We sell protective gear for household distribution boards. Customers with unsteady mains lose appliances to high voltage, low voltage and broken neutrals, so we want a single-phase voltage and current protector for the rail.

1. Function: show volts and amperes, readable in an unlit cupboard. Disconnect the live line when either leaves its limits, name the fault, and reconnect unaided after a delay. Limits are set on the front.
2. Rating: 230 V, 50 Hz, 63 A continuous. At most 6 W of heat at full load, and 2 W of its own consumption.
3. It must work from 90 V up to the 400 V of a lost neutral, and open within 30 ms of the decision.
4. A breaker stands upstream. The closed unit must carry a 3 kA fault until that breaker opens.
5. Safety: IP20 when mounted, and 4 kV impulse withstand to anything touchable.
6. Mounting: 35 mm top-hat rail, IEC 60715. The front passes the board's 46 mm window (DIN 43880), whose plate lies 47 mm in front of the rail.
7. Room: 45 mm along the rail, 95 mm high, 75 mm deep.
8. It goes on by hand, comes off with a screwdriver at 20 N or less, and doesn't rattle.
9. Wiring: supply at the top, load at the bottom, neutral left, live right. Terminals to IEC 60999 for 16 mm² flexible or 25 mm² rigid wire, tightened to 2.5 N·m.
10. Volume: 200,000 a year, at a works cost of 8 euros or less.
11. The maker assembles contact sets, winds coils and builds small mechanisms. Strip comes in stock gauges only, and final assembly is by hand.

---

**What 63 A and 3 kA ask**

Two load cases set the live path. The first is heat: 63 A for years in a closed plastic box, with 6 W allowed. The second is the fault. At 3 kA the current peaks near 4.5 kA, and constriction at a contact point tries to blow the contacts open. If they part, they weld.

The rest follows from the mains. At 400 V the peak is 566 V, so the supply must bear that and still run at 90 V. Household users touch the front, so every opening there must be closed.

**A switch that holds itself**

A relay held closed by its coil wastes power all day. The coil chosen here has 34 ohms, so holding it at 12 V would take 12²/34 = 4.2 W, twice the allowance. The relay therefore latches magnetically and needs only a 20 ms pulse.

A bought latching relay would work. But it carries another maker's margin on work this shop already does, and 8 euros leaves little for that. We make the relay, and its conductors become the unit's own bars.

**Fitting it in the width**

The relay case measures about 39 x 32 x 15 mm. Laid flat in a 45 mm housing with 2 mm walls, its 32 mm and the 8 mm neutral bar leave 1 mm of the 41 mm inside. The power board and its clearances then have no room. Stood on edge, the relay takes 15 mm of width. The neutral bar runs on the left, the power board stands between, and the housing comes to 37 mm.

The live path is one line from top to bottom: input bar, shunt, contact bar, contacts, leaves, output bar. The display board lies across the front and plugs into the power board.

**Measuring without heating**

A 1 milliohm shunt would burn 63² x 0.001 = 4 W. A 0.2 milliohm shunt burns 0.8 W and still gives 12.6 mV. It is manganin, 1.52 x 11.8 mm in section, and its 2.88 mm step also links two bars at different heights. Reading it directly puts all the electronics at live potential. A clear film behind the overlay, the keys and the walls must therefore insulate them.

**Contacts that stay shut**

With one contact, the full 4.5 kA passes one point. Two contacts on separate fingers take half each, and the opening force falls with the square of the current. The estimate is 10⁻⁷ x 2250² x 4.4 = 2.2 N per contact, where 4.4 is the logarithm of contact radius over touching radius. A stainless spring under the fingers gives about 3.3 N.

The moving conductor needs section but must bend. One 0.9 mm leaf would be nine times as stiff as three of 0.3 mm that slide freely, beyond what the magnet can hold. Three beryllium copper leaves give 3 x 0.3 x 11 = 9.9 mm². The outer two have bows that let the pack slide.

**The rocking motor**

A ferrite magnet between two steel plates rocks on a pivot between the poles of two yokes. Each plate is 19 mm long and meets the pole faces after 4.4 degrees either way. A fork 15.5 mm from the pivot pushes the contact spring to close and pulls the leaves to open. It moves them about 2 mm, of which half arrives at the contacts.

The coil has 1,350 turns of 0.15 mm wire. Its reservoir is to sit behind a diode, so the displays can't drain it. Neither is in the model yet.

**Terminals that hold thick wire**

Each copper tongue is 6.6 x 2.28 mm, at 63/15 = 4.2 A/mm². A folded steel cage surrounds tongue and wire, and its M5 screw bears on the tongue. A single 1.52 mm wall would hold under two threads. Lapping both ends of the strip gives 3.1 mm, nearly four. The cage mouth is 7.2 x 6.9 mm, and a 25 mm² seven-strand core measures about 6.4. An apron on the cage shuts the entry as the cage rises, so no wire slips in behind it. The cage stands about 4 mm behind the end wall, and a rib under each entry carries the wire across.

**Holding the rail without play**

Two fixed teeth hook under the rail's lower lip, and a sliding catch snaps over the upper one. A moulded plastic spring would stay loaded for years and creep, so a steel coil spring drives the catch. At about 2.6 N/mm it is compressed 2.5 mm when fitted and 5.2 mm when drawn back, which gives 6.5 N and about 14 N.

The catch's holding face slopes 15 degrees. A 1 mm lip wedges in it before the slider reaches its own stop, and that removes the rattle.

**Making 200,000**

- **Housing:** base and cover are injection moulded in flame-retardant polycarbonate, with 0.5 degrees of draft. Slides in the base mould form the teeth, the slider's grooves and the wire entries. The cover needs none.
- **Mechanism:** the slider is acetal. Relay case, lid, rocker and bobbin are glass-filled PBT. Rocker and bobbin are moulded round their inserts.
- **Strip parts:** bars, shunt, leaves, plates, yokes and cages come from press tools. All four copper bars share the 2.28 mm gauge, and their corners are rounded for the die.
- **Terminal screws and core:** cold headed.
- **Bought:** silver tin oxide contact rivets, copper rivets, LED displays and lamps, tactile switches, plug connectors and tapping screws. LEDs make the readings visible in the dark.

**Order of assembly**

1. Weld the shunt to its bars, stake the contacts and rivet the leaves. Solder the thin leads while the bars are loose.
2. Wind the bobbin and rivet core and yokes together.
3. Load motor, rocker and contact sets into the relay case, set the contact force and bond the lid.
4. Solder the relay and the shunt's leads to the power board. Slip the cages over the tongues.
5. Lower the live set and the neutral bar into the base, and solder the neutral lead.
6. Put keys and display board in the cover, fix the board with three screws, close the housing and drive two more.
7. Stick on film and overlay. Push in the slider with its spring until its barbs catch, then calibrate.

**Check against the brief**

1. Display, limits and reclosing: to be tested with the controller's program.
2. Heat: shunt 0.8 W, neutral bar 0.3 W, leaves 0.3 W. With contacts and terminals the estimate is 4 W, to be tested. Own consumption is estimated at 1 W, to be tested.
3. 90 to 400 V: two 400 V capacitors in series, still to be drawn, are to face the 566 V peak. The relay's stroke is estimated at 5 to 9 ms. Both to be tested.
4. 3 kA: 3.3 N against 2.2 N on paper, to be tested.
5. IP20: to be tested with the finger. 4 kV: met on paper at a wire entry left empty, the impulse to be tested. With the live cage 3 mm back, and the finger entering about 2 mm, only about 1 mm of air would remain where 3 mm is needed. Both ends of the housing, and the slider's tail with them, are therefore 3 mm longer than the terminals ask: that leaves 3 + 3 - 2 = 4 mm of air, with 1 mm to spare for the cage's play and the finger's depth. A terminal screw's head lies 4.6 mm below its dish: less 1.4 mm for the finger and 0.2 mm of play, 3.0 mm remains with nothing to spare, so the dish must get shallower.
6. Rail and window: met. The recess is 35.4 mm for a 35 mm rail, the nose 45 mm for the 46 mm window, and the shoulders stand 45 mm in front of the rail, the plate 47 mm.
7. Room: met. Width is 37 of 45 mm, depth 65.5 of 75 mm over the keys at the outer end of their play, and height 91.8 mm with the catch's tail, or 94.5 mm with it drawn out, of the 95 mm allowed.
8. Fitting: at release the spring takes about 14 of the 20 N by calculation, friction not included. Fitting by hand, force and rattle to be tested.
9. Wiring: the terminals lie as asked, and the thickest core, 6.4 mm, passes the 6.9 mm mouth. 2.5 N·m and the pull test of IEC 60999 to be tested.
10. Cost: not costed; parts and labour must be priced against the 8 euros before release. The relay made in-house, the pressed strip and the shared gauge serve it.
11. Making: the order above is planned for hands. The strip gauges, 2.28, 1.52, 1.21, 0.3 and 0.18 mm, must be checked against stock.

The magnet's narrow margin stays open: when hot, about 5.2 N at the fork lifts a pole, while spring and leaves put 4.1 and 4.3 N there. Contact force must therefore be set to no more than 3.8 N, and the hot relay must prove its hold, or the magnet must grow. There are known trade-offs. At 37 mm the unit is 1 mm wider than two 18 mm modules. It must be hooked on from below. The open contacts don't isolate, and neutral isn't switched, so the unit still needs a warning to open the breaker upstream before work.

design.py (build123d, millimetres) builds the pieces and their assembly, and ends with product, the parts list, where each made piece names the folder of its shop programs. Its other words: bodies: what moves as one, the first standing still; joins: how the copies of a body hold; joints: a tree, each at 0 in the pose drawn; holds_by: the pair that keeps a setting, or hand, or load; stops: copies that meet at the end of a range; couples: gears, screws, belts and cables; followers: pushed along until they touch; springs: their two ends; order: each copy with the way it comes from, and how far; show: about six seconds of the product at work; stands: false if it is held, hung or bolted down; mounted: what a wall, door or bench holds; flexes: a piece that bends as the hinge; pushed: stays until it is moved on; in_place: wound, tied or threaded where it sits; limbs: a latch, tab or flap that bends as part of its piece; yearly: how many are made in a year; spec: the ratings, loads, sizes and flows of such a product; tools: tool points with their payload; harnesses: wires and cables with their ends, holds and runs, cut to length. Part 1 of 2:

FILE: design.py
"""Voltage and current protector for a 35 mm rail, 230 V, 63 A, with its own latching relay.

The pieces are drawn with the unit lying on its back: x to the right, y toward the input end, z from the back to the face.
"""
from math import acos, atan2, copysign, degrees, hypot, radians, tan

from build123d import *


# Housing
HEIGHT, WIDTH, SHOULDER, NOSE = 91, 37, 50, 45  # the ends stand 6 in front of the live cages, out of a finger's reach
SEAM, FACE, CROWN = 31, 65, 1
END_W, STEP_Y = 36.6, 26  # the terminal ends are a little narrower
NOTCH_W, NOTCH_D = 7, 0.8
TAPER_L, TAPER_D = 13, 1.8
LEDGE_X, LEDGE_R, DISH_W, DISH_D, END_R = 16.8, 3.5, 9.2, 1, 1.2
TAG_Y, TAG_H, TAG_W, TAG_D = 25.8, 4, 6, 0.4
WALL, BASE_WALL, DRAFT, PLAY = 1.5, 2, 0.5, 0.2
LIP_W, LIP_H = 1, 4.6  # the lip keeps 6.3 of creepage between live metal and the outside
CEILING, NOSE_CEILING, CROSS_Y = 48, 62.7, 28.5
FIN_X, FIN_T, FIN_TOP = 5, 1.7, 47
CASE_HOLE, CASE_SEAT = 5.7, 46.5
CASE_D, CASE_L, CASE_PILOT, BOSS_D = 2.9, 25, 2.4, 6.2
PILOT_FLOOR = CASE_SEAT - CASE_L - 2
END, SLOPE = HEIGHT / 2, tan(radians(DRAFT))
CROWN_R = ((NOSE / 2) ** 2 + CROWN ** 2) / (2 * CROWN)

# Foot for a top-hat rail, IEC 60715 TH35: the teeth are hooked under the lower lip, then the catch snaps over the upper one
RAIL_HALF, RAIL_DEPTH, RAIL_SLOT = 17.7, 5, 1.1
TOOTH_X, TOOTH_W, TOOTH_L = 10, 5, 2.4
CATCH, CATCH_SLOT, WEDGE, SLIDER_END, SLIDER_BACK = 2.6, 1.35, 15, 46.3, 0.2
SLIDER_W, SLIDER_TRAVEL, SLIDER_FITTING, FLANGE, FLANGE_L, FLANGE_Z = 14, 2.7, 9.6, 1.2, 4.2, 2.6
ARM_T, ARM_ROOT, BARB, BARB_Y, BARB_L = 1.1, 35, 0.9, 25, 2
LATCH_D, LATCH_WIRE, LATCH_L, LATCH_FREE, LATCH_Z = 3.5, 0.5, 9.5, 12, 3.1
POST_Y, POST_W, POST_T = 28.3, 6, 1.8
POCKET_Y, POCKET_L, POCKET_W, POCKET_PITCH, SIDE_POCKET_X, SIDE_POCKET_W = 30.5, 22.6, 10.2, 11.3, 13.4, 6
FLOOR = RAIL_DEPTH + WALL

# Face
PANEL_W, PANEL_H, PANEL_D, OVERLAY_T = 33, 42, 0.3, 0.25
WINDOW_W, WINDOW_H, WINDOWS = 20.7, 10.6, [(3.6, 12.5), (3.6, -1.5)]
DIGIT_W, DIGIT_H, DIGIT_PITCH, DIGIT_LEAN, STROKE = 3.2, 6.6, 6.9, 8, 0.7
LAMP_D, LAMPS = 2.4, [(-11.5, 15.6 - 6.6 * i) for i in range(4)]
KEY_W, KEY_TOP, KEYS = 5.8, 65.1, [(7 * (i - 1.5), -13.5) for i in range(4)]
FILM_W, FILM_H, FILM_T, FILM_Y = 31.6, 29.6, 0.2, 5.5

# Boards
BOARD_T, DISPLAY_BOARD_Z, DISPLAY_BOARD_W, DISPLAY_BOARD_H = 1.6, 55, 33.2, 41.6
DISPLAY_W, DISPLAY_H, DISPLAY_T, SWITCH_H, KEY_TRAVEL, KEY_FLOAT = 22, 12.4, 7, 7, 0.25, 0.4
POWER_BOARD_X, POWER_BOARD_L = -1, 54.6
BOARD_SCREW_D, BOARD_SCREW_L, BOARD_HEAD_D, BOARD_HOLE, BOARD_PILOT, BOARD_INSET = 2.2, 6.5, 4.2, 2.4, 1.85, 2.2
BOARD_SCREWS = [(s * (DISPLAY_BOARD_W / 2 - BOARD_INSET), t * (DISPLAY_BOARD_H / 2 - BOARD_INSET)) for s, t in ((-1, 1), (-1, -1), (1, -1))]
GUIDES = [(POWER_BOARD_X + (s - 0.5) * BOARD_T, t * POWER_BOARD_L / 2) for s in (-1, 1) for t in (-1, 1)]
PITCH, PLUG_Y, SOCKET_H, HEADER_NECK = 2.54, WINDOWS[1][1], 7.5, 1.5
PARTS_Z, PLUG_Z = DISPLAY_BOARD_Z + BOARD_T, DISPLAY_BOARD_Z - SOCKET_H
PLUG_X, HEADER_Z = POWER_BOARD_X - BOARD_T - PITCH, PLUG_Z - PITCH - HEADER_NECK - 2 * PLAY
DISPLAY_PINS = [(s * (i - 2.5) * PITCH, -s * 2 * PITCH) for s in (1, -1) for i in range(6)]
HEADER_PINS = [(i * PITCH, -row * PITCH) for i in (-1, 0, 1) for row in (1, 0)]
PLUG_NETS = "+5V GND METER MAINS CLOSE TRIP"

# Terminals for 16 mm2 flexible or 25 mm2 rigid wire, IEC 60999
TERM_X, TERM_Y, TERM_HOLE = 11, 35, 6
SCREW_D, SCREW_PITCH, SCREW_L, HEAD_D, HEAD_H = 5, 0.8, 11, 7, 3.3
CROSS_SPAN, CROSS_DEPTH, SLOT_W, SLOT_DEPTH = 4.8, 2.6, 1.2, 1.3  # for a size 2 cross bit or a 1.0 x 5.5 blade
POINT_R, POINT_DEPTH = 1.1, 0.35  # room for the point of the bit
CAGE_T, CAGE_W, CAGE_R, CAGE_LAP_GAP, MOUTH, CAGE_TRAVEL = 1.52, 7.2, 0.8, 0.06, 6.9, 6.72
CAGE_BACK, CAGE_FRONT, LAP_END, APRON_W, APRON_L, ENTRY_W = 5.5, 4.5, 3.1, 4.8, 7, 7
BAR_T, BAR_R, TONGUE_W, NEUTRAL_W = 2.28, 1.2, 6.6, 8
SHUNT_T, SHUNT_GAP, SHUNT_R, SHUNT_ANGLE, LAP = 1.52, 6.5, 1.5, 45, 4.5  # 0.2 milliohm
LUG_L, LUG_W, NEUTRAL_LUG_W, NEUTRAL_LUG_Y = 2.2, 1.5, 2.3, 19.4  # solder lugs
TERMINALS = [(x, y) for y in (TERM_Y, -TERM_Y) for x in (-TERM_X, TERM_X)]
CASE_SCREWS = [(0, TERM_Y), (0, -TERM_Y)]
CAGE_H, APRON_Y = MOUTH + BAR_T + 0.25, CAGE_FRONT - CAGE_R - CAGE_T
CAGE_TOP, RELIEF_Y = CAGE_H + 2 * CAGE_T + CAGE_LAP_GAP, APRON_Y - 0.4
TONGUE_ROOT, TONGUE_TIP = CROSS_Y - 1.2, TERM_Y + CAGE_FRONT

# Relay: x along the unit, y toward the face, z across, from the rocker's pivot
RELAY_X, RELAY_Y, RELAY_L, RELAY_W, RELAY_H, RELAY_WALL = 8.4, -8, 37, 30, 13, 1  # inside sizes
COIL_Y, COIL_D, COIL_L, TUBE_D, CHEEK_T, CHEEK_W = -9.7, 10.2, 20.2, 6, 2.4, 10.5
CORE_D, TENON_D, PIN_D, PIN_L, PIN_GRIP = 4, 3, 0.8, 10, 2.5
YOKE_T, YOKE_R, YOKE_TAIL, STEEL_W, POLE_X = 1.52, 1, 4.6, 10, 8
PLATE_T, PLATE_L, MAGNET_L, MAGNET_T, PIVOT_D = 1.21, 19, 13, 3, 2
BLADE_Z, LEAF_T, LEAF_R, LEAF_ROOT, LEAF_TIP, LEAF_SLIT, TAB_X, TAB_W = 31, 0.3, 1, -11, 17.8, 0.8, 14, 6
CONTACT_X, CONTACT_PITCH, CONTACT_D, CONTACT_H, CONTACT_SHANK = 7, 6, 5, 1.5, 2
BOW_X, BOW_L, BOW_ANGLE = -5, 6, 40
SPRING_T, SPRING_W, SPRING_BEND, SPRING_ANGLE, SPRING_FREE = 0.18, 11, 9.5, 6, 6.5
FORK_X, PRONG_D, FORK_PLAY = 15.5, 1.8, 0.5
RIVET_D, RIVETS, CONTACT_BAR_END = 2, [(-2.7, -14.5), (2.7, -14.5)], 1.5
STRAP_W = 2 * (TERM_X + TONGUE_W / 2 - RELAY_X)
PIVOT_Z, BOBBIN_HALF = FLOOR + RELAY_WALL + RELAY_W / 2, COIL_L / 2 + CHEEK_T
COIL_PINS = [(s * (BOBBIN_HALF - CHEEK_T / 2), COIL_Y) for s in (-1, 1)]
CONTACTS = [(s * CONTACT_PITCH / 2, CONTACT_X) for s in (-1, 1)]
PACK_T, CONTACT_BAR_Z = 3 * LEAF_T, BLADE_Z + CONTACT_H + 2
BAR_TOP = BLADE_Z - PACK_T
BAR_Z, SHUNT_STEP = BAR_TOP - BAR_T, CONTACT_BAR_Z - SHUNT_T - BAR_TOP
FORK_Y = BAR_TOP - PIVOT_Z - SPRING_T - (FORK_X - SPRING_BEND) * tan(radians(SPRING_ANGLE)) - PRONG_D / 2
SHUNT_Y = RELAY_Y + RELAY_L / 2 + RELAY_WALL + 0.5 + LAP + SHUNT_GAP / 2
SHUNT_LUGS = [SHUNT_GAP / 2 + LAP - LUG_W / 2, (SHUNT_GAP + LUG_W) / 2, -(SHUNT_GAP + LUG_W) / 2]  # supply, then the two sensing leads
YOKE_PADS = [(s * (BOBBIN_HALF + 0.9), (COIL_Y - YOKE_TAIL) / 2) for s in (-1, 1)]
OUTPUT_LEVEL, CONTACT_LEVEL = BAR_Z + BAR_T / 2 - PIVOT_Z, CONTACT_BAR_Z + BAR_T / 2 - PIVOT_Z
SWING = degrees(acos(YOKE_T / hypot(PLATE_L, MAGNET_T)) - atan2(PLATE_L, MAGNET_T))  # each way, until the plates meet the poles

STAND = Location((0, 0, END), (90, 0, 0))
RELAY = Pos(RELAY_X, RELAY_Y, PIVOT_Z) * Plane.YZ.location
POWER = Plane((POWER_BOARD_X, 0, 0), x_dir=(0, -1, 0), z_dir=(-1, 0, 0)).location
UP = (Align.CENTER, Align.CENTER, Align.MIN)
DOWN = (Align.CENTER, Align.CENTER, Align.MAX)
CUT = Mode.SUBTRACT


def drafted(sketch, height, mode=Mode.ADD):
    """Extrudes a level sketch up or down, narrowing by the mould's draft."""
    with BuildPart(mode=Mode.PRIVATE) as prisms:
        extrude(sketch, height, dir=(0, 0, 1))
    root = Plane(sketch.faces()[0].center(), z_dir=(0, 0, height))
    add([s.draft([f for f in s.faces() if abs(f.normal_at().Z) < 0.5], root, DRAFT) for s in prisms.solids()], mode=mode)


def rib(places, w, l, start, end, r=0, mode=Mode.ADD):
    """Moulded blocks or pockets, w x l at z = start, drafted toward z = end."""
    with BuildSketch(Plane.XY.offset(start), mode=Mode.PRIVATE) as foot:
        with Locations(*places):
            RectangleRounded(w, l, r) if r else Rectangle(w, l)
    drafted(foot.sketch, end - start, mode)


def boss(places, d, start, end, mode=Mode.ADD):
    """Moulded bosses or holes, d across at z = start, drafted toward z = end."""
    length = abs(end - start)
    with Locations(*[Location((x, y, start), (180 * (end < start), 0, 0)) for x, y in places]):
        Cone(d / 2, d / 2 - length * SLOPE, length, align=UP, mode=mode)


def corners(x, y):
    return [(s * x, t * y) for s in (-1, 1) for t in (-1, 1)]


def both_sides(half):
    """An outline from its right half."""
    return half + [(-x, y) for x, y in reversed(half)]


def plan(inset=0):
    """The housing's outline at the seam."""
    with BuildSketch(Plane.XY.offset(SEAM), mode=Mode.PRIVATE) as outline:
        Polygon((0, 0), (WIDTH / 2, 0), (WIDTH / 2, STEP_Y - 0.5), (END_W / 2, STEP_Y + 0.5), (END_W / 2, END), (NOTCH_W / 2, END),
                (NOTCH_W / 2 - NOTCH_D, END - NOTCH_D), (0, END - NOTCH_D), align=None)
        mirror(about=Plane.YZ)
        mirror(about=Plane.XZ)
        if inset:
            offset(amount=-inset, kind=Kind.INTERSECTION)
        fillet([v for v in outline.vertices() if abs(v.X) > TERM_X and abs(v.Y) > TERM_Y], 0.5)
    return outline.sketch


def tub(inset, floor):
    """The base's outside, or its room: drafted from the seam, with the ends drawn in toward the back."""
    with BuildPart(mode=Mode.PRIVATE) as part:
        drafted(plan(inset), floor - SEAM)
        with BuildSketch(Plane.YZ):
            y = END - inset - (SEAM - TAPER_L) * SLOPE
            Polygon((y - TAPER_D, 0), (y + TAPER_D, 0), (y + TAPER_D, 2 * TAPER_L), align=None)
            mirror(about=Plane.YZ)
        extrude(amount=WIDTH, both=True, mode=CUT)
    return part.part


def slider_grooves():
    """The two grooves under the lips; they widen toward the input end."""
    length = END - RAIL_HALF + 0.5
    grow = length * SLOPE
    with BuildPart(mode=Mode.PRIVATE) as part:
        with BuildSketch(Plane.XZ.offset(-END)):
            with Locations((SLIDER_W / 2 + FLANGE + PLAY + grow, FLANGE_Z - 0.1 - grow)):
                Rectangle(4.5, RAIL_DEPTH - FLANGE_Z + 0.1 + 2 * grow, align=(Align.MAX, Align.MIN))
            mirror(about=Plane.YZ)
        extrude(amount=length, taper=DRAFT)
    return part.part


def wire_entries(length=0):
    """The two windows at the input end, drafted from outside; length is how far they stand out of the wall."""
    with BuildPart(mode=Mode.PRIVATE) as part:
        with BuildSketch(Plane.XZ.offset(-END)) as windows, Locations((0, BAR_Z - MOUTH / 2)), GridLocations(2 * TERM_X, 0, 2, 1):
            RectangleRounded(ENTRY_W, MOUTH + 0.1, 1)
        extrude(amount=END - TONGUE_TIP, taper=DRAFT)
        if length:
            extrude(windows.sketch, -length)
    return part.part


def make_base():
    with BuildPart() as base:
        add(tub(0, 0))
        fillet([e for e in base.edges().group_by(Axis.Z)[0] if abs(e.center().Y) > TONGUE_TIP], END_R)
        add(tub(BASE_WALL, FLOOR), mode=CUT)
        drafted(plan(BASE_WALL - LIP_W) - plan(BASE_WALL), LIP_H)
        # Terminal pockets with seats for the tongues, guides and stops for the cages; wire entries; screw bosses
        rib([(0, CROSS_Y), (0, -CROSS_Y)], END_W - WALL, FIN_T, FLOOR, SEAM)
        rib(corners(TERM_X, CROSS_Y), TONGUE_W + 0.3, 3, SEAM, BAR_Z, mode=CUT)
        rib(corners(FIN_X, TERM_Y), FIN_T, 2 * CAGE_BACK + 1.6, FLOOR, SEAM)
        rib(corners(FIN_X, TERM_Y - 0.2), FIN_T - 2 * (SEAM - FLOOR) * SLOPE, 2 * CAGE_FRONT + 0.6, SEAM, FIN_TOP)
        rib([p for s in (-1, 1) for p in corners(TERM_X + s * (CAGE_W / 2 + 1.2), TONGUE_TIP + 2.6)], 2, 4.6, FLOOR, SEAM - 1)
        rib(corners(TERM_X, TONGUE_TIP + 2.6), WALL, 4.6, FLOOR, BAR_Z - MOUTH - PLAY)  # these carry the wire from its entry to the cage
        rib(corners(TERM_X, TERM_Y - 2.5), WALL, 8, FLOOR, BAR_Z - MOUTH - CAGE_T)
        add([Rot(0, 0, turn) * wire_entries() for turn in (0, 180)], mode=CUT)
        boss(CASE_SCREWS, BOSS_D, FLOOR, SEAM)
        boss(CASE_SCREWS, CASE_PILOT, SEAM, PILOT_FLOOR, CUT)
        boss(CASE_SCREWS, BOSS_D / 2, 0, PILOT_FLOOR - WALL, CUT)
        # Guides of the power board and stops of the relay
        rib(GUIDES, 1.4, 2.4, FLOOR, SEAM - 4)
        rib([(WIDTH / 2 - 2.7, RELAY_Y + RELAY_L / 2 + RELAY_WALL + 1.6)], 3.2, 2.4, FLOOR, SEAM)
        rib([(RELAY_X - RELAY_H / 2 - RELAY_WALL - 0.6, RELAY_Y)], 1, 30, FLOOR, FLOOR + 1.5)
        # Rail recess and fixed teeth
        rib([(0, 0)], WIDTH + 2, 2 * (RAIL_HALF + RAIL_DEPTH * SLOPE), 0, RAIL_DEPTH, mode=CUT)
        with BuildSketch(*[Plane.YZ.offset(x) for x in (-TOOTH_X, TOOTH_X)]):
            with Locations((-RAIL_HALF, 0)):
                grip = RAIL_DEPTH - RAIL_SLOT
                Polygon((-0.5, 0), (TOOTH_L, 1.4), (TOOTH_L, 2.1), (TOOTH_L / 2, grip - 0.4), (0, grip), (-0.5, grip), align=None)
        extrude(amount=TOOTH_W / 2, both=True)
        # Channel of the slider, a gap in its lips for the barbs, and the post of the spring
        rib([(0, (RAIL_HALF + END) / 2)], SLIDER_W + 2 * PLAY, END - RAIL_HALF + 2, 0, RAIL_DEPTH, mode=CUT)
        add(slider_grooves(), mode=CUT)
        gap = BARB_L + SLIDER_TRAVEL + PLAY
        rib([(0, BARB_Y + gap / 2)], SLIDER_W + 2 * FLANGE + 1, gap, 0, RAIL_DEPTH, mode=CUT)
        rib([(0, POST_Y + POST_T / 2)], POST_W, POST_T, RAIL_DEPTH, LATCH_Z - LATCH_D / 2 + PLAY)
        # The feet are cored out from the back
        rib([(s * SIDE_POCKET_X, POCKET_Y) for s in (-1, 1)], SIDE_POCKET_W, POCKET_L, 0, RAIL_DEPTH, 0.8, CUT)
        rib([(i * POCKET_PITCH, -POCKET_Y) for i in (-1, 0, 1)], POCKET_W, POCKET_L, 0, RAIL_DEPTH, 0.8, CUT)
    return base.part


def slider_pocket():
    """The room of the spring, and behind it that of the base's post; the step between them ends the slider's travel."""
    start, step, end = POST_Y - LATCH_L, POST_Y - SLIDER_TRAVEL, SLIDER_END - 3.4  # fitting needs less; the rest cores the tail
    a, b = LATCH_D / 2 + PLAY, POST_W / 2 + 0.3
    with BuildPart(mode=Mode.PRIVATE) as pocket:
        with BuildSketch(Plane.XY.offset(RAIL_DEPTH), mode=Mode.PRIVATE) as outline:
            Polygon(*both_sides([(a, start), (a, step), (b, step), (b, end)]), align=None)
        drafted(outline.sketch, LATCH_Z - LATCH_D / 2 - 0.1 - RAIL_DEPTH)
    return pocket.part


def make_slider():
    """It is laid in with its spring, and pushed under the lips until the barbs of its two arms catch."""
    side, front, tip = SLIDER_W / 2, RAIL_DEPTH - 0.1, RAIL_HALF - CATCH
    head, spine = BARB_Y - 1.2, POST_W / 2 + 1.4
    with BuildPart() as slider:
        with BuildSketch(Plane.XY.offset(SLIDER_BACK)) as body:
            Polygon(*both_sides([(side, tip), (side, head), (spine, head), (spine, ARM_ROOT), (side - ARM_T, ARM_ROOT), (side - ARM_T, BARB_Y),
                                 (side + BARB, BARB_Y), (side + BARB, BARB_Y + 0.4), (side, BARB_Y + BARB_L), (side, SLIDER_END)]), align=None)
            fillet(body.vertices().filter_by_position(Axis.Y, ARM_ROOT - 1, ARM_ROOT + 1), 0.6)
            fillet(body.vertices().group_by(Axis.Y)[-1], 1)
            with Locations((0, SLIDER_END - 1.7)):
                RectangleRounded(5, 1.4, 0.4, mode=CUT)  # eye for a 4 mm screwdriver
        extrude(amount=front - SLIDER_BACK, dir=(0, 0, 1))
        with Locations(*[(0, y, FLANGE_Z) for y in (RAIL_HALF + 0.3, ARM_ROOT)]):  # flanges
            Box(SLIDER_W + 2 * FLANGE, FLANGE_L, front - FLANGE_Z, align=(Align.CENTER, Align.MIN, Align.MIN))
        with BuildSketch(Plane.YZ):  # the slot narrows, so that the spring wedges the rail's lip before the barbs land; the lead-in
            grip = RAIL_DEPTH - CATCH_SLOT
            Polygon((tip, grip), (RAIL_HALF, grip + CATCH * tan(radians(WEDGE))), (RAIL_HALF, RAIL_DEPTH), (tip, RAIL_DEPTH), align=None)
            Polygon((tip, SLIDER_BACK), (RAIL_HALF, SLIDER_BACK), (tip, grip - 0.5), align=None)
        extrude(amount=side, both=True, mode=CUT)
        add(slider_pocket(), mode=CUT)
        rib([(s * spine, (RAIL_HALF + head) / 2) for s in (-1, 1)], 2, 3, front, FLANGE_Z, mode=CUT)
        rib([(s * (spine + 0.7), ARM_ROOT + FLANGE_L + 1.5) for s in (-1, 1)], 1.6, 8, front, FLANGE_Z, mode=CUT)
    return slider.part


def make_latch_spring():
    with BuildPart() as spring:
        Cylinder(LATCH_D / 2, LATCH_L, align=UP)
        Hole(LATCH_D / 2 - LATCH_WIRE)
    return spring.part


def crown(depth=0):
    """All that lies deeper than depth under the curved face."""
    with BuildPart(mode=Mode.PRIVATE) as part:
        with BuildSketch(Plane.YZ), Locations((0, FACE - CROWN_R)):
            Circle(CROWN_R - depth)
        extrude(amount=WIDTH, both=True)
    return part.part


def layer(sketch, top, bottom):
    """A sketch's area between two depths under the curved face."""
    with BuildPart(mode=Mode.PRIVATE) as part:
        extrude(sketch, FACE + 1, dir=(0, 0, 1))
        add(crown(top), mode=Mode.INTERSECT)
        add(crown(bottom), mode=CUT)
    return part.part


def pane(w, h, y=0):
    with BuildSketch(mode=Mode.PRIVATE) as outline:
        with Locations((0, y)):
            RectangleRounded(w, h, 1)
    return outline.sketch


def cover_room():
    with BuildPart(mode=Mode.PRIVATE) as room:
        drafted(plan(WALL), CEILING - SEAM)
        rib([(0, 0)], WIDTH - 2 * (WALL + (CEILING - SEAM) * SLOPE), NOSE - 2 * WALL, CEILING, NOSE_CEILING)
        drafted(plan(BASE_WALL - LIP_W - PLAY / 2), LIP_H + PLAY)
    return room.part


def make_cover():
    with BuildPart() as cover:
        rib([(0, 0)], WIDTH - 2 * (SHOULDER - SEAM) * SLOPE, NOSE, SHOULDER, FACE + 1)
        add(crown(), mode=Mode.INTERSECT)
        fillet(cover.edges() - cover.edges().group_by(Axis.Z)[0], 0.6)
        drafted(plan(), SHOULDER - SEAM)
        with BuildSketch(Plane.YZ):  # rounded ends of the shoulders
            with Locations((END - END_R, SHOULDER - END_R)):
                Rectangle(2, 2, align=Align.MIN)
                Circle(END_R, mode=CUT)
            mirror(about=Plane.YZ)
        extrude(amount=WIDTH, both=True, mode=CUT)
        with BuildSketch(Plane((0, 0, SHOULDER), (1, 0, 0), (0, 0, -1))):  # dishes round the screws, ledges along the sides
            with Locations(*corners(TERM_X, END)):
                SlotCenterToCenter(2 * (END - TERM_Y), DISH_W, rotation=90)
            with Locations(*corners(LEDGE_X + LEDGE_R, END)):
                SlotOverall(2 * (END - STEP_Y) + 1, 2 * LEDGE_R, rotation=90)
        extrude(amount=DISH_D, taper=25, mode=CUT)
        rib(corners(TERM_X, TAG_Y), TAG_H, TAG_H, SHOULDER, SHOULDER - TAG_D, 0.7, CUT)
        rib([(0, TAG_Y), (0, -TAG_Y)], TAG_W, TAG_H, SHOULDER, SHOULDER - TAG_D, 0.7, CUT)
        add(cover_room(), mode=CUT)
        # Walls that clamp the tongues, seats and guides of the boards, guides of all screws
        rib([(0, CROSS_Y), (0, -CROSS_Y)], END_W - WALL, WALL, CEILING, SEAM)
        drafted(plan(BASE_WALL - LIP_W - PLAY / 2) - plan(BASE_WALL + PLAY), LIP_H + PLAY, CUT)
        rib(corners(TERM_X, CROSS_Y), TONGUE_W - PLAY, WALL - 2 * (CEILING - SEAM) * SLOPE, SEAM, BAR_TOP)
        rib([(TERM_X + 1, CROSS_Y - 2.5)], 1.2, 5, CEILING, BAR_TOP + SHUNT_T)  # these two take a screwdriver's push on the live tongues
        rib([(TERM_X + 1, 3.5 - CROSS_Y)], 1.2, 7, CEILING, PIVOT_Z + RELAY_W / 2 + RELAY_WALL)
        rib(GUIDES, 1.2, 2.4, CEILING, CEILING - 11)  # these line up the boards' plug before its pins meet
        rib([(DISPLAY_BOARD_W / 2, DISPLAY_BOARD_H / 2)], 2.8, 2.8, NOSE_CEILING, PARTS_Z)
        rib([(x + copysign(0.5, x), y + copysign(0.5, y)) for x, y in BOARD_SCREWS], 2 * BOARD_SCREW_D + 1, 2 * BOARD_SCREW_D + 1, NOSE_CEILING, PARTS_Z, BOARD_SCREW_D)
        boss(BOARD_SCREWS, BOARD_PILOT, PARTS_Z, NOSE_CEILING - 0.4, CUT)
        boss(TERMINALS, HEAD_D + 2.4, CEILING, BAR_TOP + SCREW_L + PLAY)
        boss(TERMINALS, HEAD_D + 2 * PLAY, BAR_TOP + SCREW_L, BAR_TOP + SCREW_L + HEAD_H + PLAY, CUT)
        boss(CASE_SCREWS, CASE_HOLE + 2.4, CEILING, CASE_SEAT - WALL)
        boss(CASE_SCREWS, BOSS_D, CASE_SEAT, SEAM)
        boss(CASE_SCREWS, CASE_D + 0.6, SEAM, CASE_SEAT, CUT)
        boss(CASE_SCREWS, CASE_HOLE, SHOULDER, CASE_SEAT, CUT)
        boss(TERMINALS, TERM_HOLE, SHOULDER, BAR_TOP + SCREW_L, CUT)
        # The face
        add(layer(pane(PANEL_W, PANEL_H), -0.5, PANEL_D), mode=CUT)
        add(layer(pane(FILM_W + 2 * PLAY, FILM_H + 2 * PLAY, FILM_Y), 0, PANEL_D + FILM_T), mode=CUT)
        rib(WINDOWS, DISPLAY_W + 2 * PLAY, DISPLAY_H + 2 * PLAY, FACE, NOSE_CEILING, mode=CUT)
        rib(KEYS, KEY_W + 0.3, KEY_W + 0.3, FACE, NOSE_CEILING, 0.8, CUT)
        boss(LAMPS, 3.3, FACE, NOSE_CEILING, CUT)
    return cover.part


def overlay_outline():
    with BuildSketch(mode=Mode.PRIVATE) as outline:
        add(pane(PANEL_W - 2 * PLAY, PANEL_H - 2 * PLAY))
        with Locations(*WINDOWS):
            RectangleRounded(WINDOW_W, WINDOW_H, 0.9, mode=CUT)
        with Locations(*KEYS):
            RectangleRounded(KEY_W + 0.3, KEY_W + 0.3, 0.8, mode=CUT)
        with Locations(*LAMPS):
            Circle(LAMP_D / 2, mode=CUT)
    return outline.sketch


def make_overlay():
    return layer(overlay_outline(), PANEL_D - OVERLAY_T, PANEL_D)


def make_window_film():
    """The clear layer behind the overlay, which shuts its windows over the live displays and lamps."""
    return layer(pane(FILM_W, FILM_H, FILM_Y), PANEL_D, PANEL_D + FILM_T)


def make_key():
    """z = 0 is the face that presses the switch. The flange stands clear of the cover, so that no tolerance holds the switch down."""
    seat, top = NOSE_CEILING - KEY_FLOAT - PARTS_Z - SWITCH_H, KEY_TOP - PARTS_Z - SWITCH_H
    with BuildPart() as key:
        rib([(0, 0)], KEY_W, KEY_W, seat, top, 0.7)
        fillet(key.faces().sort_by(Axis.Z)[-1].edges(), 0.3)
        rib([(0, 0)], KEY_W + 0.8, KEY_W + 1.4, seat, seat - 1, 1.9)  # flange
        rib([(0, 0)], KEY_W - 2.2, KEY_W - 2.2, seat - 1, 0, 0.5, CUT)
    return key.part


def cross(span):
    """Corners of a cross recess; the ends of its arms stand upright instead of sloping"""
    arm = [(span / 2, -0.5), (span / 2, 0.5), (1.1, 0.5), (0.5, 1.1)]
    return [(x * c - y * s, x * s + y * c) for c, s in ((1, 0), (0, 1), (-1, 0), (0, -1)) for x, y in arm]


def screw_section():
    with BuildSketch(Plane.XZ, mode=Mode.PRIVATE) as section:
        r = SCREW_D / 2
        Polygon((0, 0), (r - 0.6, 0), (r, 0.6), (r, SCREW_L), (HEAD_D / 2, SCREW_L), (HEAD_D / 2, SCREW_L + HEAD_H), (0, SCREW_L + HEAD_H), align=None)
        fillet(section.vertices().group_by(Axis.Y)[-1].sort_by(Axis.X)[-1], 0.8)
        fillet(section.vertices().filter_by_position(Axis.Y, SCREW_L - 0.1, SCREW_L + 0.1), 0.25)
    return section.sketch


def make_terminal_screw():
    with BuildPart() as screw:
        revolve(screw_section(), Axis.Z)
        with BuildSketch(Plane.XY.offset(SCREW_L + HEAD_H)):
            Polygon(*cross(CROSS_SPAN), align=None)
        extrude(amount=-CROSS_DEPTH, mode=CUT)
        with Locations((0, 0, SCREW_L + HEAD_H - CROSS_DEPTH)):
            Cone(0, POINT_R, POINT_DEPTH, align=DOWN, mode=CUT)
        with Locations((0, 0, SCREW_L + HEAD_H)):
            Box(HEAD_D, SLOT_W, SLOT_DEPTH, align=DOWN, mode=CUT)
    return screw.part


def make_tapping_screw(d, length, head_d, head_h):
    with BuildPart() as screw:
        Cylinder(head_d / 2, head_h, align=UP)
        fillet(screw.edges().sort_by(Axis.Z)[-1], head_d / 5)
        Cylinder(d / 2, length, align=DOWN)
        chamfer(screw.edges().sort_by(Axis.Z)[0], 0.4 * d)
        with BuildSketch(Plane.XY.offset(head_h)):
            Polygon(*cross(d + 0.3), align=None)
        extrude(amount=-0.6 * head_h, mode=CUT)
    return screw.part


def make_cage():
    """A strip folded round the tongue; both lapped ends carry the thread. Its apron shuts the entry as it rises. z = 0 is the floor."""
    a, t, lap = CAGE_W / 2, CAGE_T, CAGE_H + CAGE_T + CAGE_LAP_GAP
    inner = [(LAP_END, CAGE_H), (-a, CAGE_H), (-a, 0), (a, 0), (a, lap), (-a - t / 2, lap)]
    outer = [(LAP_END, CAGE_H + t), (-a - t, CAGE_H + t), (-a - t, -t), (a + t, -t), (a + t, lap + t), (-a - t / 2, lap + t)]
    with BuildPart() as cage:
        with BuildSketch(Plane.XZ.offset(CAGE_BACK)):
            with BuildLine():
                FilletPolyline(*inner, radius=CAGE_R)
                FilletPolyline(*outer, radius=CAGE_R + t)
                Line(inner[0], outer[0])
                Line(inner[-1], outer[-1])
            make_face()
        extrude(amount=CAGE_BACK + CAGE_FRONT, dir=(0, 1, 0))
        with Locations((0, RELIEF_Y, 2 * CAGE_R)):  # relief for the apron's bend
            Box(2 * CAGE_W, CAGE_FRONT, CAGE_H, align=(Align.CENTER, Align.MIN, Align.MAX), mode=CUT)
        with BuildSketch(Plane.YZ):
            with BuildLine():
                FilletPolyline((RELIEF_Y, -t / 2), (CAGE_FRONT - t / 2, -t / 2), (CAGE_FRONT - t / 2, -APRON_L), radius=CAGE_R + t / 2)
            trace(line_width=t)
        extrude(amount=APRON_W / 2, both=True)
        with Locations((0, 0, CAGE_TOP)):
            Cylinder(SCREW_D / 2, 4 * t, align=DOWN, mode=CUT)
    return cage.part


def strap(points, thickness, radius, holes=()):
    """A flat stamping with rounded corners; holes are (x, y, d)."""
    with BuildPart(mode=Mode.PRIVATE) as part:
        with BuildSketch() as blank:
            Polygon(*points, align=None)
            fillet(blank.vertices(), radius)
            for x, y, d in holes:
                with Locations((x, y)):
                    Circle(d / 2, mode=CUT)
        extrude(amount=thickness)
    return part.part


def oblong(w, start, end):
    return [(-w / 2, start), (w / 2, start), (w / 2, end), (-w / 2, end)]


def make_neutral_bar():
    a, b = TONGUE_W / 2, TONGUE_W / 2 - NEUTRAL_W
    half = [(a, TONGUE_TIP), (-a, TONGUE_TIP), (-a, TONGUE_ROOT + 0.3), (b, TONGUE_ROOT - 0.6)]
    start, end = NEUTRAL_LUG_Y - NEUTRAL_LUG_W / 2, NEUTRAL_LUG_Y + NEUTRAL_LUG_W / 2
    lug = [(a, start), (a + LUG_L, start), (a + LUG_L, end), (a, end)]
    return strap(half + [(x, -y) for x, y in reversed(half)] + lug, BAR_T, 1)


def make_input_bar():
    a, start = STRAP_W / 2, SHUNT_Y + SHUNT_GAP / 2
    return strap([(-a, start), (a, start), (a, TONGUE_TIP), (a - TONGUE_W, TONGUE_TIP), (a - TONGUE_W, TONGUE_ROOT - 0.3), (-a, TONGUE_ROOT - 0.3)], BAR_T, BAR_R)


def make_output_bar():
    a, tip, neck = STRAP_W / 2, -TONGUE_TIP - RELAY_Y, -RELAY_L / 2 + 0.1
    return strap([(a - TONGUE_W, tip), (a, tip), (a, LEAF_ROOT), (-a, LEAF_ROOT), (-a, neck), (a - TONGUE_W, neck)], BAR_T, BAR_R, [(*p, RIVET_D) for p in RIVETS])


def make_contact_bar():
    return strap(oblong(STRAP_W, CONTACT_BAR_END, SHUNT_Y - SHUNT_GAP / 2 - RELAY_Y), BAR_T, BAR_R, [(*p, CONTACT_SHANK) for p in CONTACTS])


def flat_shunt(thickness, stretch=0):
    """stretch is the length that its step takes up. The lugs stand on the welded laps, so the die sets the length that is measured."""
    a, end = STRAP_W / 2, SHUNT_GAP / 2 + LAP
    lugs = [(x, y + s * LUG_W / 2) for y in SHUNT_LUGS for x, s in ((-a, 1), (-a - LUG_L, 1), (-a - LUG_L, -1), (-a, -1))]
    return strap([(x, y - stretch * (y < 0)) for x, y in [(-a, -end), (a, -end), (a, end), *lugs[1:]]], thickness, 0.7)


def flat_leaf(thickness, stretch=0):
    """Two fingers, each with a contact: half the current gives a quarter of the force that blows it open. stretch is the length that a bow takes up."""
    half = [(STRAP_W / 2, -RELAY_L / 2 + 0.4 - stretch), (STRAP_W / 2, TAB_X - 2.5), (TAB_W / 2, TAB_X - 1), (TAB_W / 2, LEAF_TIP),
            (LEAF_SLIT / 2, LEAF_TIP), (LEAF_SLIT / 2, LEAF_ROOT + 1.5 - stretch)]
    holes = [*[(x, y - stretch, RIVET_D) for x, y in RIVETS], *[(*p, CONTACT_SHANK) for p in CONTACTS]]
    return strap(both_sides(half), thickness, 0.35, holes)


def flat_spring(thickness):
    half = [(SPRING_W / 2, CONTACT_X - CONTACT_D), (SPRING_W / 2, SPRING_BEND + 0.5), (TAB_W / 2, TAB_X), (TAB_W / 2, LEAF_TIP),
            (LEAF_SLIT / 2, LEAF_TIP), (LEAF_SLIT / 2, CONTACT_X - CONTACT_D + 1)]
    return strap(both_sides(half), thickness, 0.35, [(*p, CONTACT_SHANK) for p in CONTACTS])


def bent(flat, thickness, *line, radius=LEAF_R):
    """A stamping bent along a line of (y, z) corners."""
    outline = Pos(0, 0, -5) * flat(10)
    with BuildPart(mode=Mode.PRIVATE) as part:
        with BuildSketch(Plane.YZ):
            with BuildLine():
                FilletPolyline(*[(y, z + thickness / 2) for y, z in line], radius=radius + thickness / 2)
            trace(line_width=thickness)
        extrude(amount=STRAP_W, both=True)
        add(outline, mode=Mode.INTERSECT)
    return part.part


def make_shunt():
    run = SHUNT_STEP / 2 / tan(radians(SHUNT_ANGLE))
    return bent(flat_shunt, SHUNT_T, (-RELAY_L, SHUNT_STEP), (-run, SHUNT_STEP), (run, 0), (RELAY_L, 0), radius=SHUNT_R)


def make_contact_leaf():
    """The two outer leaves bow away from the middle one, so that the pack bends freely though riveted at both ends."""
    rise = BOW_L / 2 * tan(radians(BOW_ANGLE))
    return bent(flat_leaf, LEAF_T, (-RELAY_L, 0), (BOW_X - BOW_L / 2, 0), (BOW_X, rise), (BOW_X + BOW_L / 2, 0), (RELAY_L, 0))


def make_middle_leaf():
    return flat_leaf(LEAF_T)


def make_contact_spring():
    """As it sits on the fork. Free, it is bent SPRING_FREE further: 3.3 N on each contact, set before the lid goes on."""
    return bent(flat_spring, SPRING_T, (0, 0), (SPRING_BEND, 0), (SPRING_BEND + LEAF_TIP, -LEAF_TIP * tan(radians(SPRING_ANGLE))))


def make_armature_plate():
    return strap(oblong(PLATE_L, -STEEL_W / 2, STEEL_W / 2), PLATE_T, 0.6)


def make_contact(head, grip):
    """A bimetal contact rivet as set; its face is slightly domed as sold"""
    with BuildPart() as contact:
        Cylinder(CONTACT_D / 2, head, align=UP)
        fillet(contact.edges().sort_by(Axis.Z)[-1], 0.8)
        Cylinder(CONTACT_SHANK / 2, grip, align=DOWN)
        with Locations((0, 0, -grip)):
            Cylinder(0.75 * CONTACT_SHANK, 0.5, align=DOWN)
    return contact.part


def make_rivet():
    with BuildPart() as rivet:
        Cylinder(RIVET_D / 2, BAR_T + PACK_T, align=DOWN)
        with Locations(Pos(), Location((0, 0, -BAR_T - PACK_T), (180, 0, 0))):
            Sphere(1.88, arc_size1=21, align=UP)
    return rivet.part


def make_magnet():
    with BuildPart() as magnet:
        Box(MAGNET_L, MAGNET_T, STEEL_W)
    return magnet.part


def plate_places():
    return [Rot(0, 0, SWING + turn) * Location((0, MAGNET_T / 2, 0), (-90, 0, 0)) for turn in (0, 180)]


def armature():
    """The magnet between its two plates, as they lie in the rocker."""
    return [Rot(0, 0, SWING) * make_magnet(), *[place * make_armature_plate() for place in plate_places()]]


def make_rocker():
    """Drawn with the contacts closed."""
    low, push, pull = -STEEL_W / 2, FORK_Y, BLADE_Z - PIVOT_Z + FORK_PLAY + PRONG_D / 2
    inserts = armature()
    with BuildPart() as rocker:
        with BuildSketch(Plane.XY.offset(low)) as body:
            RectangleRounded(MAGNET_L + 1.9, MAGNET_T + 2 * PLATE_T + 1.8, 0.5, rotation=SWING)
        extrude(amount=STEEL_W + 1, taper=DRAFT)
        extrude(body.sketch, -1)
        with BuildSketch(Plane.XY.offset(low)):  # the arm
            Polygon((0, 3.3), (6.9, 3.5), (7.8, 4.4), (FORK_X + 0.5, 4.4), (FORK_X + 0.5, push), (FORK_X - 3, 6.1), (2, 6.1), align=None)
        extrude(amount=TAB_W / 2 - low, taper=DRAFT)
        boss([(FORK_X, push), (FORK_X, pull)], PRONG_D, low, TAB_W / 2 + 1)
        chamfer(rocker.edges(Select.LAST).group_by(Axis.Z)[-1], 0.5)  # leads the blade in
        rib([(FORK_X, (push + pull) / 2)], PRONG_D - 0.3, pull - push, low, -TAB_W / 2 - 0.4)
        Cylinder(PIVOT_D, RELAY_H - 2 * PLAY)
        Cylinder((PIVOT_D - PLAY) / 2, RELAY_H + 2 * RELAY_WALL - PLAY)
        add(inserts, mode=CUT)
    return rocker.part


def make_yoke():
    x, y, tail = BOBBIN_HALF, YOKE_T / 2, COIL_Y - YOKE_TAIL
    with BuildPart() as yoke:
        with BuildSketch() as section:
            Polygon((x, tail), (x + YOKE_T, tail), (x + YOKE_T, y), (POLE_X, y), (POLE_X, -y), (x, -y), align=None)
            fillet(section.vertices().sort_by_distance((x, -y, 0))[0], YOKE_R)
            fillet(section.vertices().sort_by_distance((x + YOKE_T, y, 0))[0], YOKE_R + YOKE_T)
        extrude(amount=STEEL_W / 2, both=True)
        with Locations((x, COIL_Y)):
            Cylinder(TENON_D / 2, 4 * YOKE_T, rotation=(0, 90, 0), mode=CUT)
    return yoke.part


def make_core():
    """Both tenons are riveted over the yokes."""
    with BuildPart() as core:
        Cylinder(CORE_D / 2, 2 * BOBBIN_HALF)
        Cylinder(TENON_D / 2, 2 * (BOBBIN_HALF + YOKE_T))
        with Locations(*[(0, 0, s * (BOBBIN_HALF + YOKE_T + 0.4)) for s in (-1, 1)]):
            Cylinder(CORE_D / 2, 0.8)
    return core.part


def bobbin_bore():
    """Two drafted halves that meet in the middle."""
    r = (CORE_D + PLAY) / 2
    return [Rot(0, turn, 0) * Solid.make_cone(r, r + (BOBBIN_HALF + 1) * SLOPE, BOBBIN_HALF + 1) for turn in (-90, 90)]


def make_bobbin():
    cheeks = [(x, 0) for x, _ in COIL_PINS]
    with BuildPart() as bobbin:
        Cylinder(TUBE_D / 2, COIL_L + CHEEK_T, rotation=(0, 90, 0))
        for side in (-1, 1):
            rib(cheeks, CHEEK_T, CHEEK_W, 0, side * CHEEK_W / 2)
        add(bobbin_bore(), mode=CUT)
        with Locations(*[(x, 0, -CHEEK_W / 2) for x, _ in cheeks]):
            Cylinder(PIN_D / 2, PIN_GRIP, align=UP, mode=CUT)
    return bobbin.part


def make_coil():
    with BuildPart() as coil:
        Cylinder(COIL_D / 2, COIL_L)
        Hole(TUBE_D / 2)
        with BuildSketch(Plane.XZ):  # both wire ends run over the cheeks to the pins; drawn thick
            inner, over, pin = COIL_L / 2 - 0.5, CHEEK_W / 2 + 0.1, COIL_PINS[1][0] - PIN_D / 2
            Polygon((COIL_D / 2 - 0.2, inner), (over + 0.4, inner), (over + 0.4, pin), (over, pin), (over, inner + 0.4), (COIL_D / 2 - 0.2, inner + 0.4), align=None)
            mirror(about=Plane.XZ)
        extrude(amount=0.2, both=True)
    return coil.part


def make_coil_pin():
    with BuildPart() as pin:
        Cylinder(PIN_D / 2, PIN_L, align=DOWN)
    return pin.part


def relay_shell():
    with BuildPart(mode=Mode.PRIVATE) as shell:
        rib([(0, 0)], RELAY_L + 2 * RELAY_WALL, RELAY_W + 2 * RELAY_WALL, RELAY_H / 2, -RELAY_H / 2 - RELAY_WALL, 1)
    return shell.part


def make_relay_case():
    rim, floor, slot = RELAY_H / 2, -RELAY_H / 2, BAR_T + PLAY / 2 + 2 * RELAY_H * SLOPE
    with BuildPart() as case:
        add(relay_shell())
        rib([(RELAY_L / 2 + RELAY_WALL, BLADE_Z - PIVOT_Z - 2)], 1, 4, rim, 0, 0.4)  # this pad passes a pull on the input wire to the base
        rib([(0, 0)], RELAY_L + PLAY, RELAY_W + PLAY, rim, floor, 0.3, CUT)
        # Pads under the yokes, posts inside their knees
        rib(YOKE_PADS, 1.4, 14, floor, -STEEL_W / 2)
        rib([(s * (BOBBIN_HALF - 1.1), -2.6) for s in (-1, 1)], 2.2, 3.6, floor, 0, YOKE_R)
        chamfer(case.edges(Select.LAST).group_by(Axis.Z)[-1], 0.4)
        # Seats and slots of the output bar and the contact bar
        rib([(LEAF_ROOT - 0.7, 12)], 1.4, 7, floor, 2)
        rib([(LEAF_ROOT - 0.7, 4.4)], 1.4, 2, floor, 2)
        rib([(LEAF_ROOT + 0.3, 5.6)], 1.6, 2.6, floor, 2)
        rib([(CONTACT_BAR_END + 0.1, 13.2)], 2.6, 4.6, floor, 2)
        rib([(LEAF_ROOT - 2, OUTPUT_LEVEL + PACK_T / 2)], 4.4, slot + PACK_T, rim, -STRAP_W / 2, mode=CUT)
        rib([(-RELAY_L / 2, OUTPUT_LEVEL)], 4, slot, rim, STRAP_W / 2 - TONGUE_W - BAR_R, mode=CUT)
        rib([(CONTACT_BAR_END + 10, CONTACT_LEVEL)], 20.4, slot, rim, -STRAP_W / 2, mode=CUT)
        Hole(PIVOT_D / 2)
        with Locations(*COIL_PINS):
            Hole(PIN_D / 2 + PLAY)
    return case.part


def make_relay_lid():
    rim = RELAY_H / 2
    with BuildPart() as lid:
        rib([(0, 0)], RELAY_L, RELAY_W, rim, (STRAP_W + PLAY) / 2, 0.4)  # this spigot also holds the bars down
        rib([(0, 0)], RELAY_L - 2, RELAY_W - 2, STRAP_W / 2, rim, 0.4, CUT)
        rib([(0, 0)], RELAY_L + 2 * RELAY_WALL, RELAY_W + 2 * RELAY_WALL, rim, rim + RELAY_WALL, 1)
        rib(YOKE_PADS, 1.4, 15, rim, STEEL_W / 2)
        Hole(PIVOT_D / 2)
    return lid.part


def make_power_board():
    with BuildPart() as board:
        with BuildSketch() as outline:
            Polygon(*oblong(POWER_BOARD_L, FLOOR, PLUG_Z), align=None)
            fillet(outline.vertices(), 1)
            with Locations(*[(-RELAY_Y - x, PIVOT_Z + y) for x, y in COIL_PINS], *[(x - PLUG_Y, y + HEADER_Z) for x, y in HEADER_PINS]):
                Circle(0.5, mode=CUT)
        extrude(amount=BOARD_T)
    return board.part


def make_display_board():
    with BuildPart() as board:
        with BuildSketch():
            RectangleRounded(DISPLAY_BOARD_W, DISPLAY_BOARD_H, 0.5)
            with Locations(*WINDOWS), Locations(*DISPLAY_PINS):
                Circle(0.4, mode=CUT)
            with Locations(*LAMPS), GridLocations(0, PITCH, 1, 2):
                Circle(0.45, mode=CUT)
            with Locations(*BOARD_SCREWS):
                Circle(BOARD_HOLE / 2, mode=CUT)
        extrude(amount=BOARD_T)
    return board.part


def make_segments():
    """The light guides cast into a display: three leaning digits with their points."""
    lean = tan(radians(DIGIT_LEAN))
    with BuildPart() as segments:
        with Locations((0, 0, DISPLAY_T - 1)):
            Box(DISPLAY_W - 2, DIGIT_H + 2, 1, align=DOWN)
        with BuildSketch(Plane.XY.offset(DISPLAY_T)), GridLocations(DIGIT_PITCH, 0, 3, 1):
            with Locations(*[(y * lean, y) for y in (-DIGIT_H / 2, 0, DIGIT_H / 2)]):
                SlotOverall(DIGIT_W - STROKE, STROKE)
            with Locations(*[(x + y * lean, y) for x, y in corners(DIGIT_W / 2, DIGIT_H / 4)]):
                SlotOverall(DIGIT_H / 2 - 0.5, STROKE, rotation=90 - DIGIT_LEAN)
            with Locations((DIGIT_W - 1, -DIGIT_H / 2)):
                Circle(0.45)
        extrude(amount=-1)
    return segments.part


def make_display():
    with BuildPart() as display:
        Box(DISPLAY_W, DISPLAY_H, DISPLAY_T, align=UP)
        with Locations(*DISPLAY_PINS):
            Cylinder(0.25, 3, align=DOWN)
        add(make_segments(), mode=CUT)
    return display.part


def make_lamp():
    with BuildPart() as lamp:
        with Locations((0, 0, DISPLAY_T - 5.2)):
            Cylinder(1.5, 5.2, align=UP)
            fillet(lamp.edges().sort_by(Axis.Z)[-1], 1.4)
            Cylinder(1.9, 1, align=UP)
            with GridLocations(0, PITCH, 1, 2):
                Box(0.5, 0.5, 4.8, align=DOWN)
    return lamp.part


def make_switch_body():
    with BuildPart() as body:
        Box(4.5, 4.5, 3, align=UP)
        with GridLocations(3, 0, 2, 1):
            Box(0.7, 7.6, 0.3, align=UP)
        with Locations((0, 0, 2 - KEY_TRAVEL)):
            Cylinder(1.35, 2, align=UP, mode=CUT)
    return body.part


def make_switch_button():
    with BuildPart() as button:
        with Locations((0, 0, SWITCH_H)):
            Cylinder(1.25, SWITCH_H - 2, align=DOWN)
    return button.part


def make_pin_header():
    with BuildPart() as header:
        with Locations((0, HEADER_NECK + PITCH / 2, 0)):
            Box(3 * PITCH, PITCH, 2 * PITCH, align=UP)
        for x, y in HEADER_PINS:
            with Locations((x, y - 0.32, PITCH / 2 - y + 0.32)):
                Box(0.64, 0.64, PITCH / 2 - y + 3.3, align=(Align.CENTER, Align.MIN, Align.MAX))
                Box(0.64, HEADER_NECK + PITCH + 6.3 - y, 0.64, align=(Align.CENTER, Align.MIN, Align.MAX))
    return header.part


def make_pin_socket():
    with BuildPart() as socket:
        Box(5, 3 * PITCH, SOCKET_H, align=UP)
        with GridLocations(PITCH, PITCH, 2, 3):
            Box(0.64, 0.64, 6.5, align=UP, mode=CUT)
    return socket.part


def at(x, y, z):
    """A point of the lying unit, once it stands."""
    return [x, -z, y + END]

if __name__ == "__main__":
    key, lamp, display, cage, screw = make_key(), make_lamp(), make_display(), make_cage(), make_terminal_screw()
    case_screw, board_screw = make_tapping_screw(CASE_D, CASE_L, 5.5, 2.4), make_tapping_screw(BOARD_SCREW_D, BOARD_SCREW_L, BOARD_HEAD_D, 1.8)
    switch, button, rivet = make_switch_body(), make_switch_button(), make_rivet()
    moving, fixed = make_contact(CONTACT_H, PACK_T + SPRING_T), make_contact(CONTACT_BAR_Z - BLADE_Z - CONTACT_H, BAR_T)
    leaf, plate, yoke, coil_pin, segments = make_contact_leaf(), make_armature_plate(), make_yoke(), make_coil_pin(), make_segments()
    relay, straps = STAND * RELAY, STAND * Pos(RELAY_X, RELAY_Y)
    assembly = Compound(children=[
        STAND * make_base(),  # Base
        STAND * make_cover(),  # Cover
        STAND * make_slider(),  # Rail slider
        STAND * Location((0, POST_Y, LATCH_Z), (90, 0, 0)) * make_latch_spring(),  # Latch spring
        STAND * make_overlay(),  # Overlay
        STAND * make_window_film(),  # Window film
        *[STAND * Pos(*p, CASE_SEAT) * case_screw for p in CASE_SCREWS],  # Case screw
        STAND * Pos(*KEYS[0], PARTS_Z + SWITCH_H) * key,  # Menu key
        *[STAND * Pos(*p, PARTS_Z + SWITCH_H) * key for p in KEYS[1:3]],  # Arrow key
        STAND * Pos(*KEYS[3], PARTS_Z + SWITCH_H) * key,  # Power key
        *[STAND * Location((x, y, BAR_Z - MOUTH), 180 * (y < 0)) * cage for x, y in TERMINALS],  # Cage
        *[STAND * Pos(*p, BAR_TOP) * screw for p in TERMINALS],  # Terminal screw
        STAND * Pos(-TERM_X, 0, BAR_Z) * make_neutral_bar(),  # Neutral bar
        STAND * Pos(RELAY_X, 0, BAR_Z) * make_input_bar(),  # Input bar
        STAND * Pos(RELAY_X, SHUNT_Y, BAR_TOP) * make_shunt(),  # Shunt
        straps * Pos(0, 0, CONTACT_BAR_Z) * make_contact_bar(),  # Contact bar
        straps * Pos(0, 0, BAR_Z) * make_output_bar(),  # Output bar
        *[straps * Location((0, 0, BLADE_Z - PACK_T / 2), (0, turn, 0)) * Pos(0, 0, LEAF_T / 2) * leaf for turn in (0, 180)],  # Contact leaf
        straps * Pos(0, 0, BAR_TOP + LEAF_T) * make_middle_leaf(),  # Middle leaf
        straps * Pos(0, 0, BAR_TOP - SPRING_T) * make_contact_spring(),  # Contact spring
        *[straps * Pos(*p, BLADE_Z) * rivet for p in RIVETS],  # Rivet
        *[straps * Pos(*p, BLADE_Z) * moving for p in CONTACTS],  # Moving contact
        *[straps * Location((*p, CONTACT_BAR_Z), (180, 0, 0)) * fixed for p in CONTACTS],  # Fixed contact
        relay * make_relay_case(),  # Relay case
        relay * make_relay_lid(),  # Relay lid
        relay * make_rocker(),  # Rocker
        relay * Rot(0, 0, SWING) * make_magnet(),  # Magnet
        *[relay * place * plate for place in plate_places()],  # Armature plate
        *[relay * Rot(0, turn, 0) * yoke for turn in (0, 180)],  # Yoke
        relay * Location((0, COIL_Y, 0), (0, 90, 0)) * make_core(),  # Core
        relay * Location((0, COIL_Y, 0), (0, 90, 0)) * make_coil(),  # Coil
        relay * Pos(0, COIL_Y) * make_bobbin(),  # Bobbin
        *[relay * Pos(*p, PIN_GRIP - CHEEK_W / 2) * coil_pin for p in COIL_PINS],  # Coil pin
        STAND * POWER * make_power_board(),  # Power board
        STAND * POWER * Pos(-PLUG_Y, HEADER_Z, BOARD_T) * make_pin_header(),  # Pin header
        STAND * Pos(PLUG_X, PLUG_Y, PLUG_Z) * make_pin_socket(),  # Pin socket
        STAND * Pos(0, 0, DISPLAY_BOARD_Z) * make_display_board(),  # Display board
        *[STAND * Location((*p, DISPLAY_BOARD_Z), (180, 0, 0)) * board_screw for p in BOARD_SCREWS],  # Board screw
        STAND * Pos(*WINDOWS[0], PARTS_Z) * display,  # Volt display
        STAND * Pos(*WINDOWS[1], PARTS_Z) * display,  # Amp display
        STAND * Pos(*WINDOWS[0], PARTS_Z) * segments,  # Red LED segments
        STAND * Pos(*WINDOWS[1], PARTS_Z) * segments,  # Green LED segments
        *[STAND * Pos(*p, PARTS_Z) * lamp for p in LAMPS[:3]],  # Fault LED
        STAND * Pos(*LAMPS[3], PARTS_Z) * lamp,  # Power LED
        *[STAND * Pos(*p, PARTS_Z) * switch for p in KEYS],  # Switch body
        *[STAND * Pos(*p, PARTS_Z) * button for p in KEYS],  # Switch button
    ])


def copies(name, count):
    return [f"{name}-{i + 1}" for i in range(count)]


def made(folder, material, finish, **more):
    return {"folder": folder, "material": material, "finish": finish, **more}


def bought(name, material, finish, grams, **more):
    return {"bought": name, "material": material, "finish": finish, "grams": grams, **more}


def put(way, travel, *names):
    return {"put": list(names), "from": way, "travel": travel}


def lead(net, colour, bar, lug, pad, length, step):
    """A wire that is wrapped round a lug and soldered while its bar is still loose; after step, it is soldered into the power board."""
    return {"name": f"{colour} lead", "after": "Neutral bar-1" if net == "N" else "Fixed contact-1", "runs": [["bar", length, "board"]],
            "wires": [[net, "bar.1", "board.1", f"AWG26 {colour}", 0.12]],
            "ends": {"bar": {"on": bar, "by": "solder", "at": at(*lug), "out": FRONT},
                     "board": {"board": "Power board-1", "ref": pad, "out": LEFT if net == "N" else RIGHT, "after": step}}}


FRONT, BACK, TOP, BOTTOM, RIGHT, LEFT = [0, -1, 0], [0, 1, 0], [0, 0, 1], [0, 0, -1], [1, 0, 0], [-1, 0, 0]
WHITE, BLACK = "#ececec plastic", "black plastic"
KEY_COPIES = {"menu": "Menu key-1", "up": "Arrow key-1", "down": "Arrow key-2", "power": "Power key-1"}
LEAF_COPIES = ["Contact leaf-1", "Middle leaf-1", "Contact leaf-2"]
LUG_X = RELAY_X - (STRAP_W + LUG_L) / 2
BLADE = [*LEAF_COPIES, "Contact spring-1"]
ON_DISPLAY_BOARD = ["Volt display-1", "Amp display-1", *copies("Fault LED", 3), "Power LED-1"]
SWITCH = "tactile switch 4.5 x 4.5 x 7, surface mount, 1.6 N"
DISPLAY = "LED display, 3 digits of 7 mm, common cathode, 0.02 W, "  # cast to order, on the usual 12 pins
TURNS = 360 * CAGE_TRAVEL / SCREW_PITCH
FOUR = range(1, 5)

product = {
    "name": "DIN rail voltage and current protector",
    "yearly": 200000,
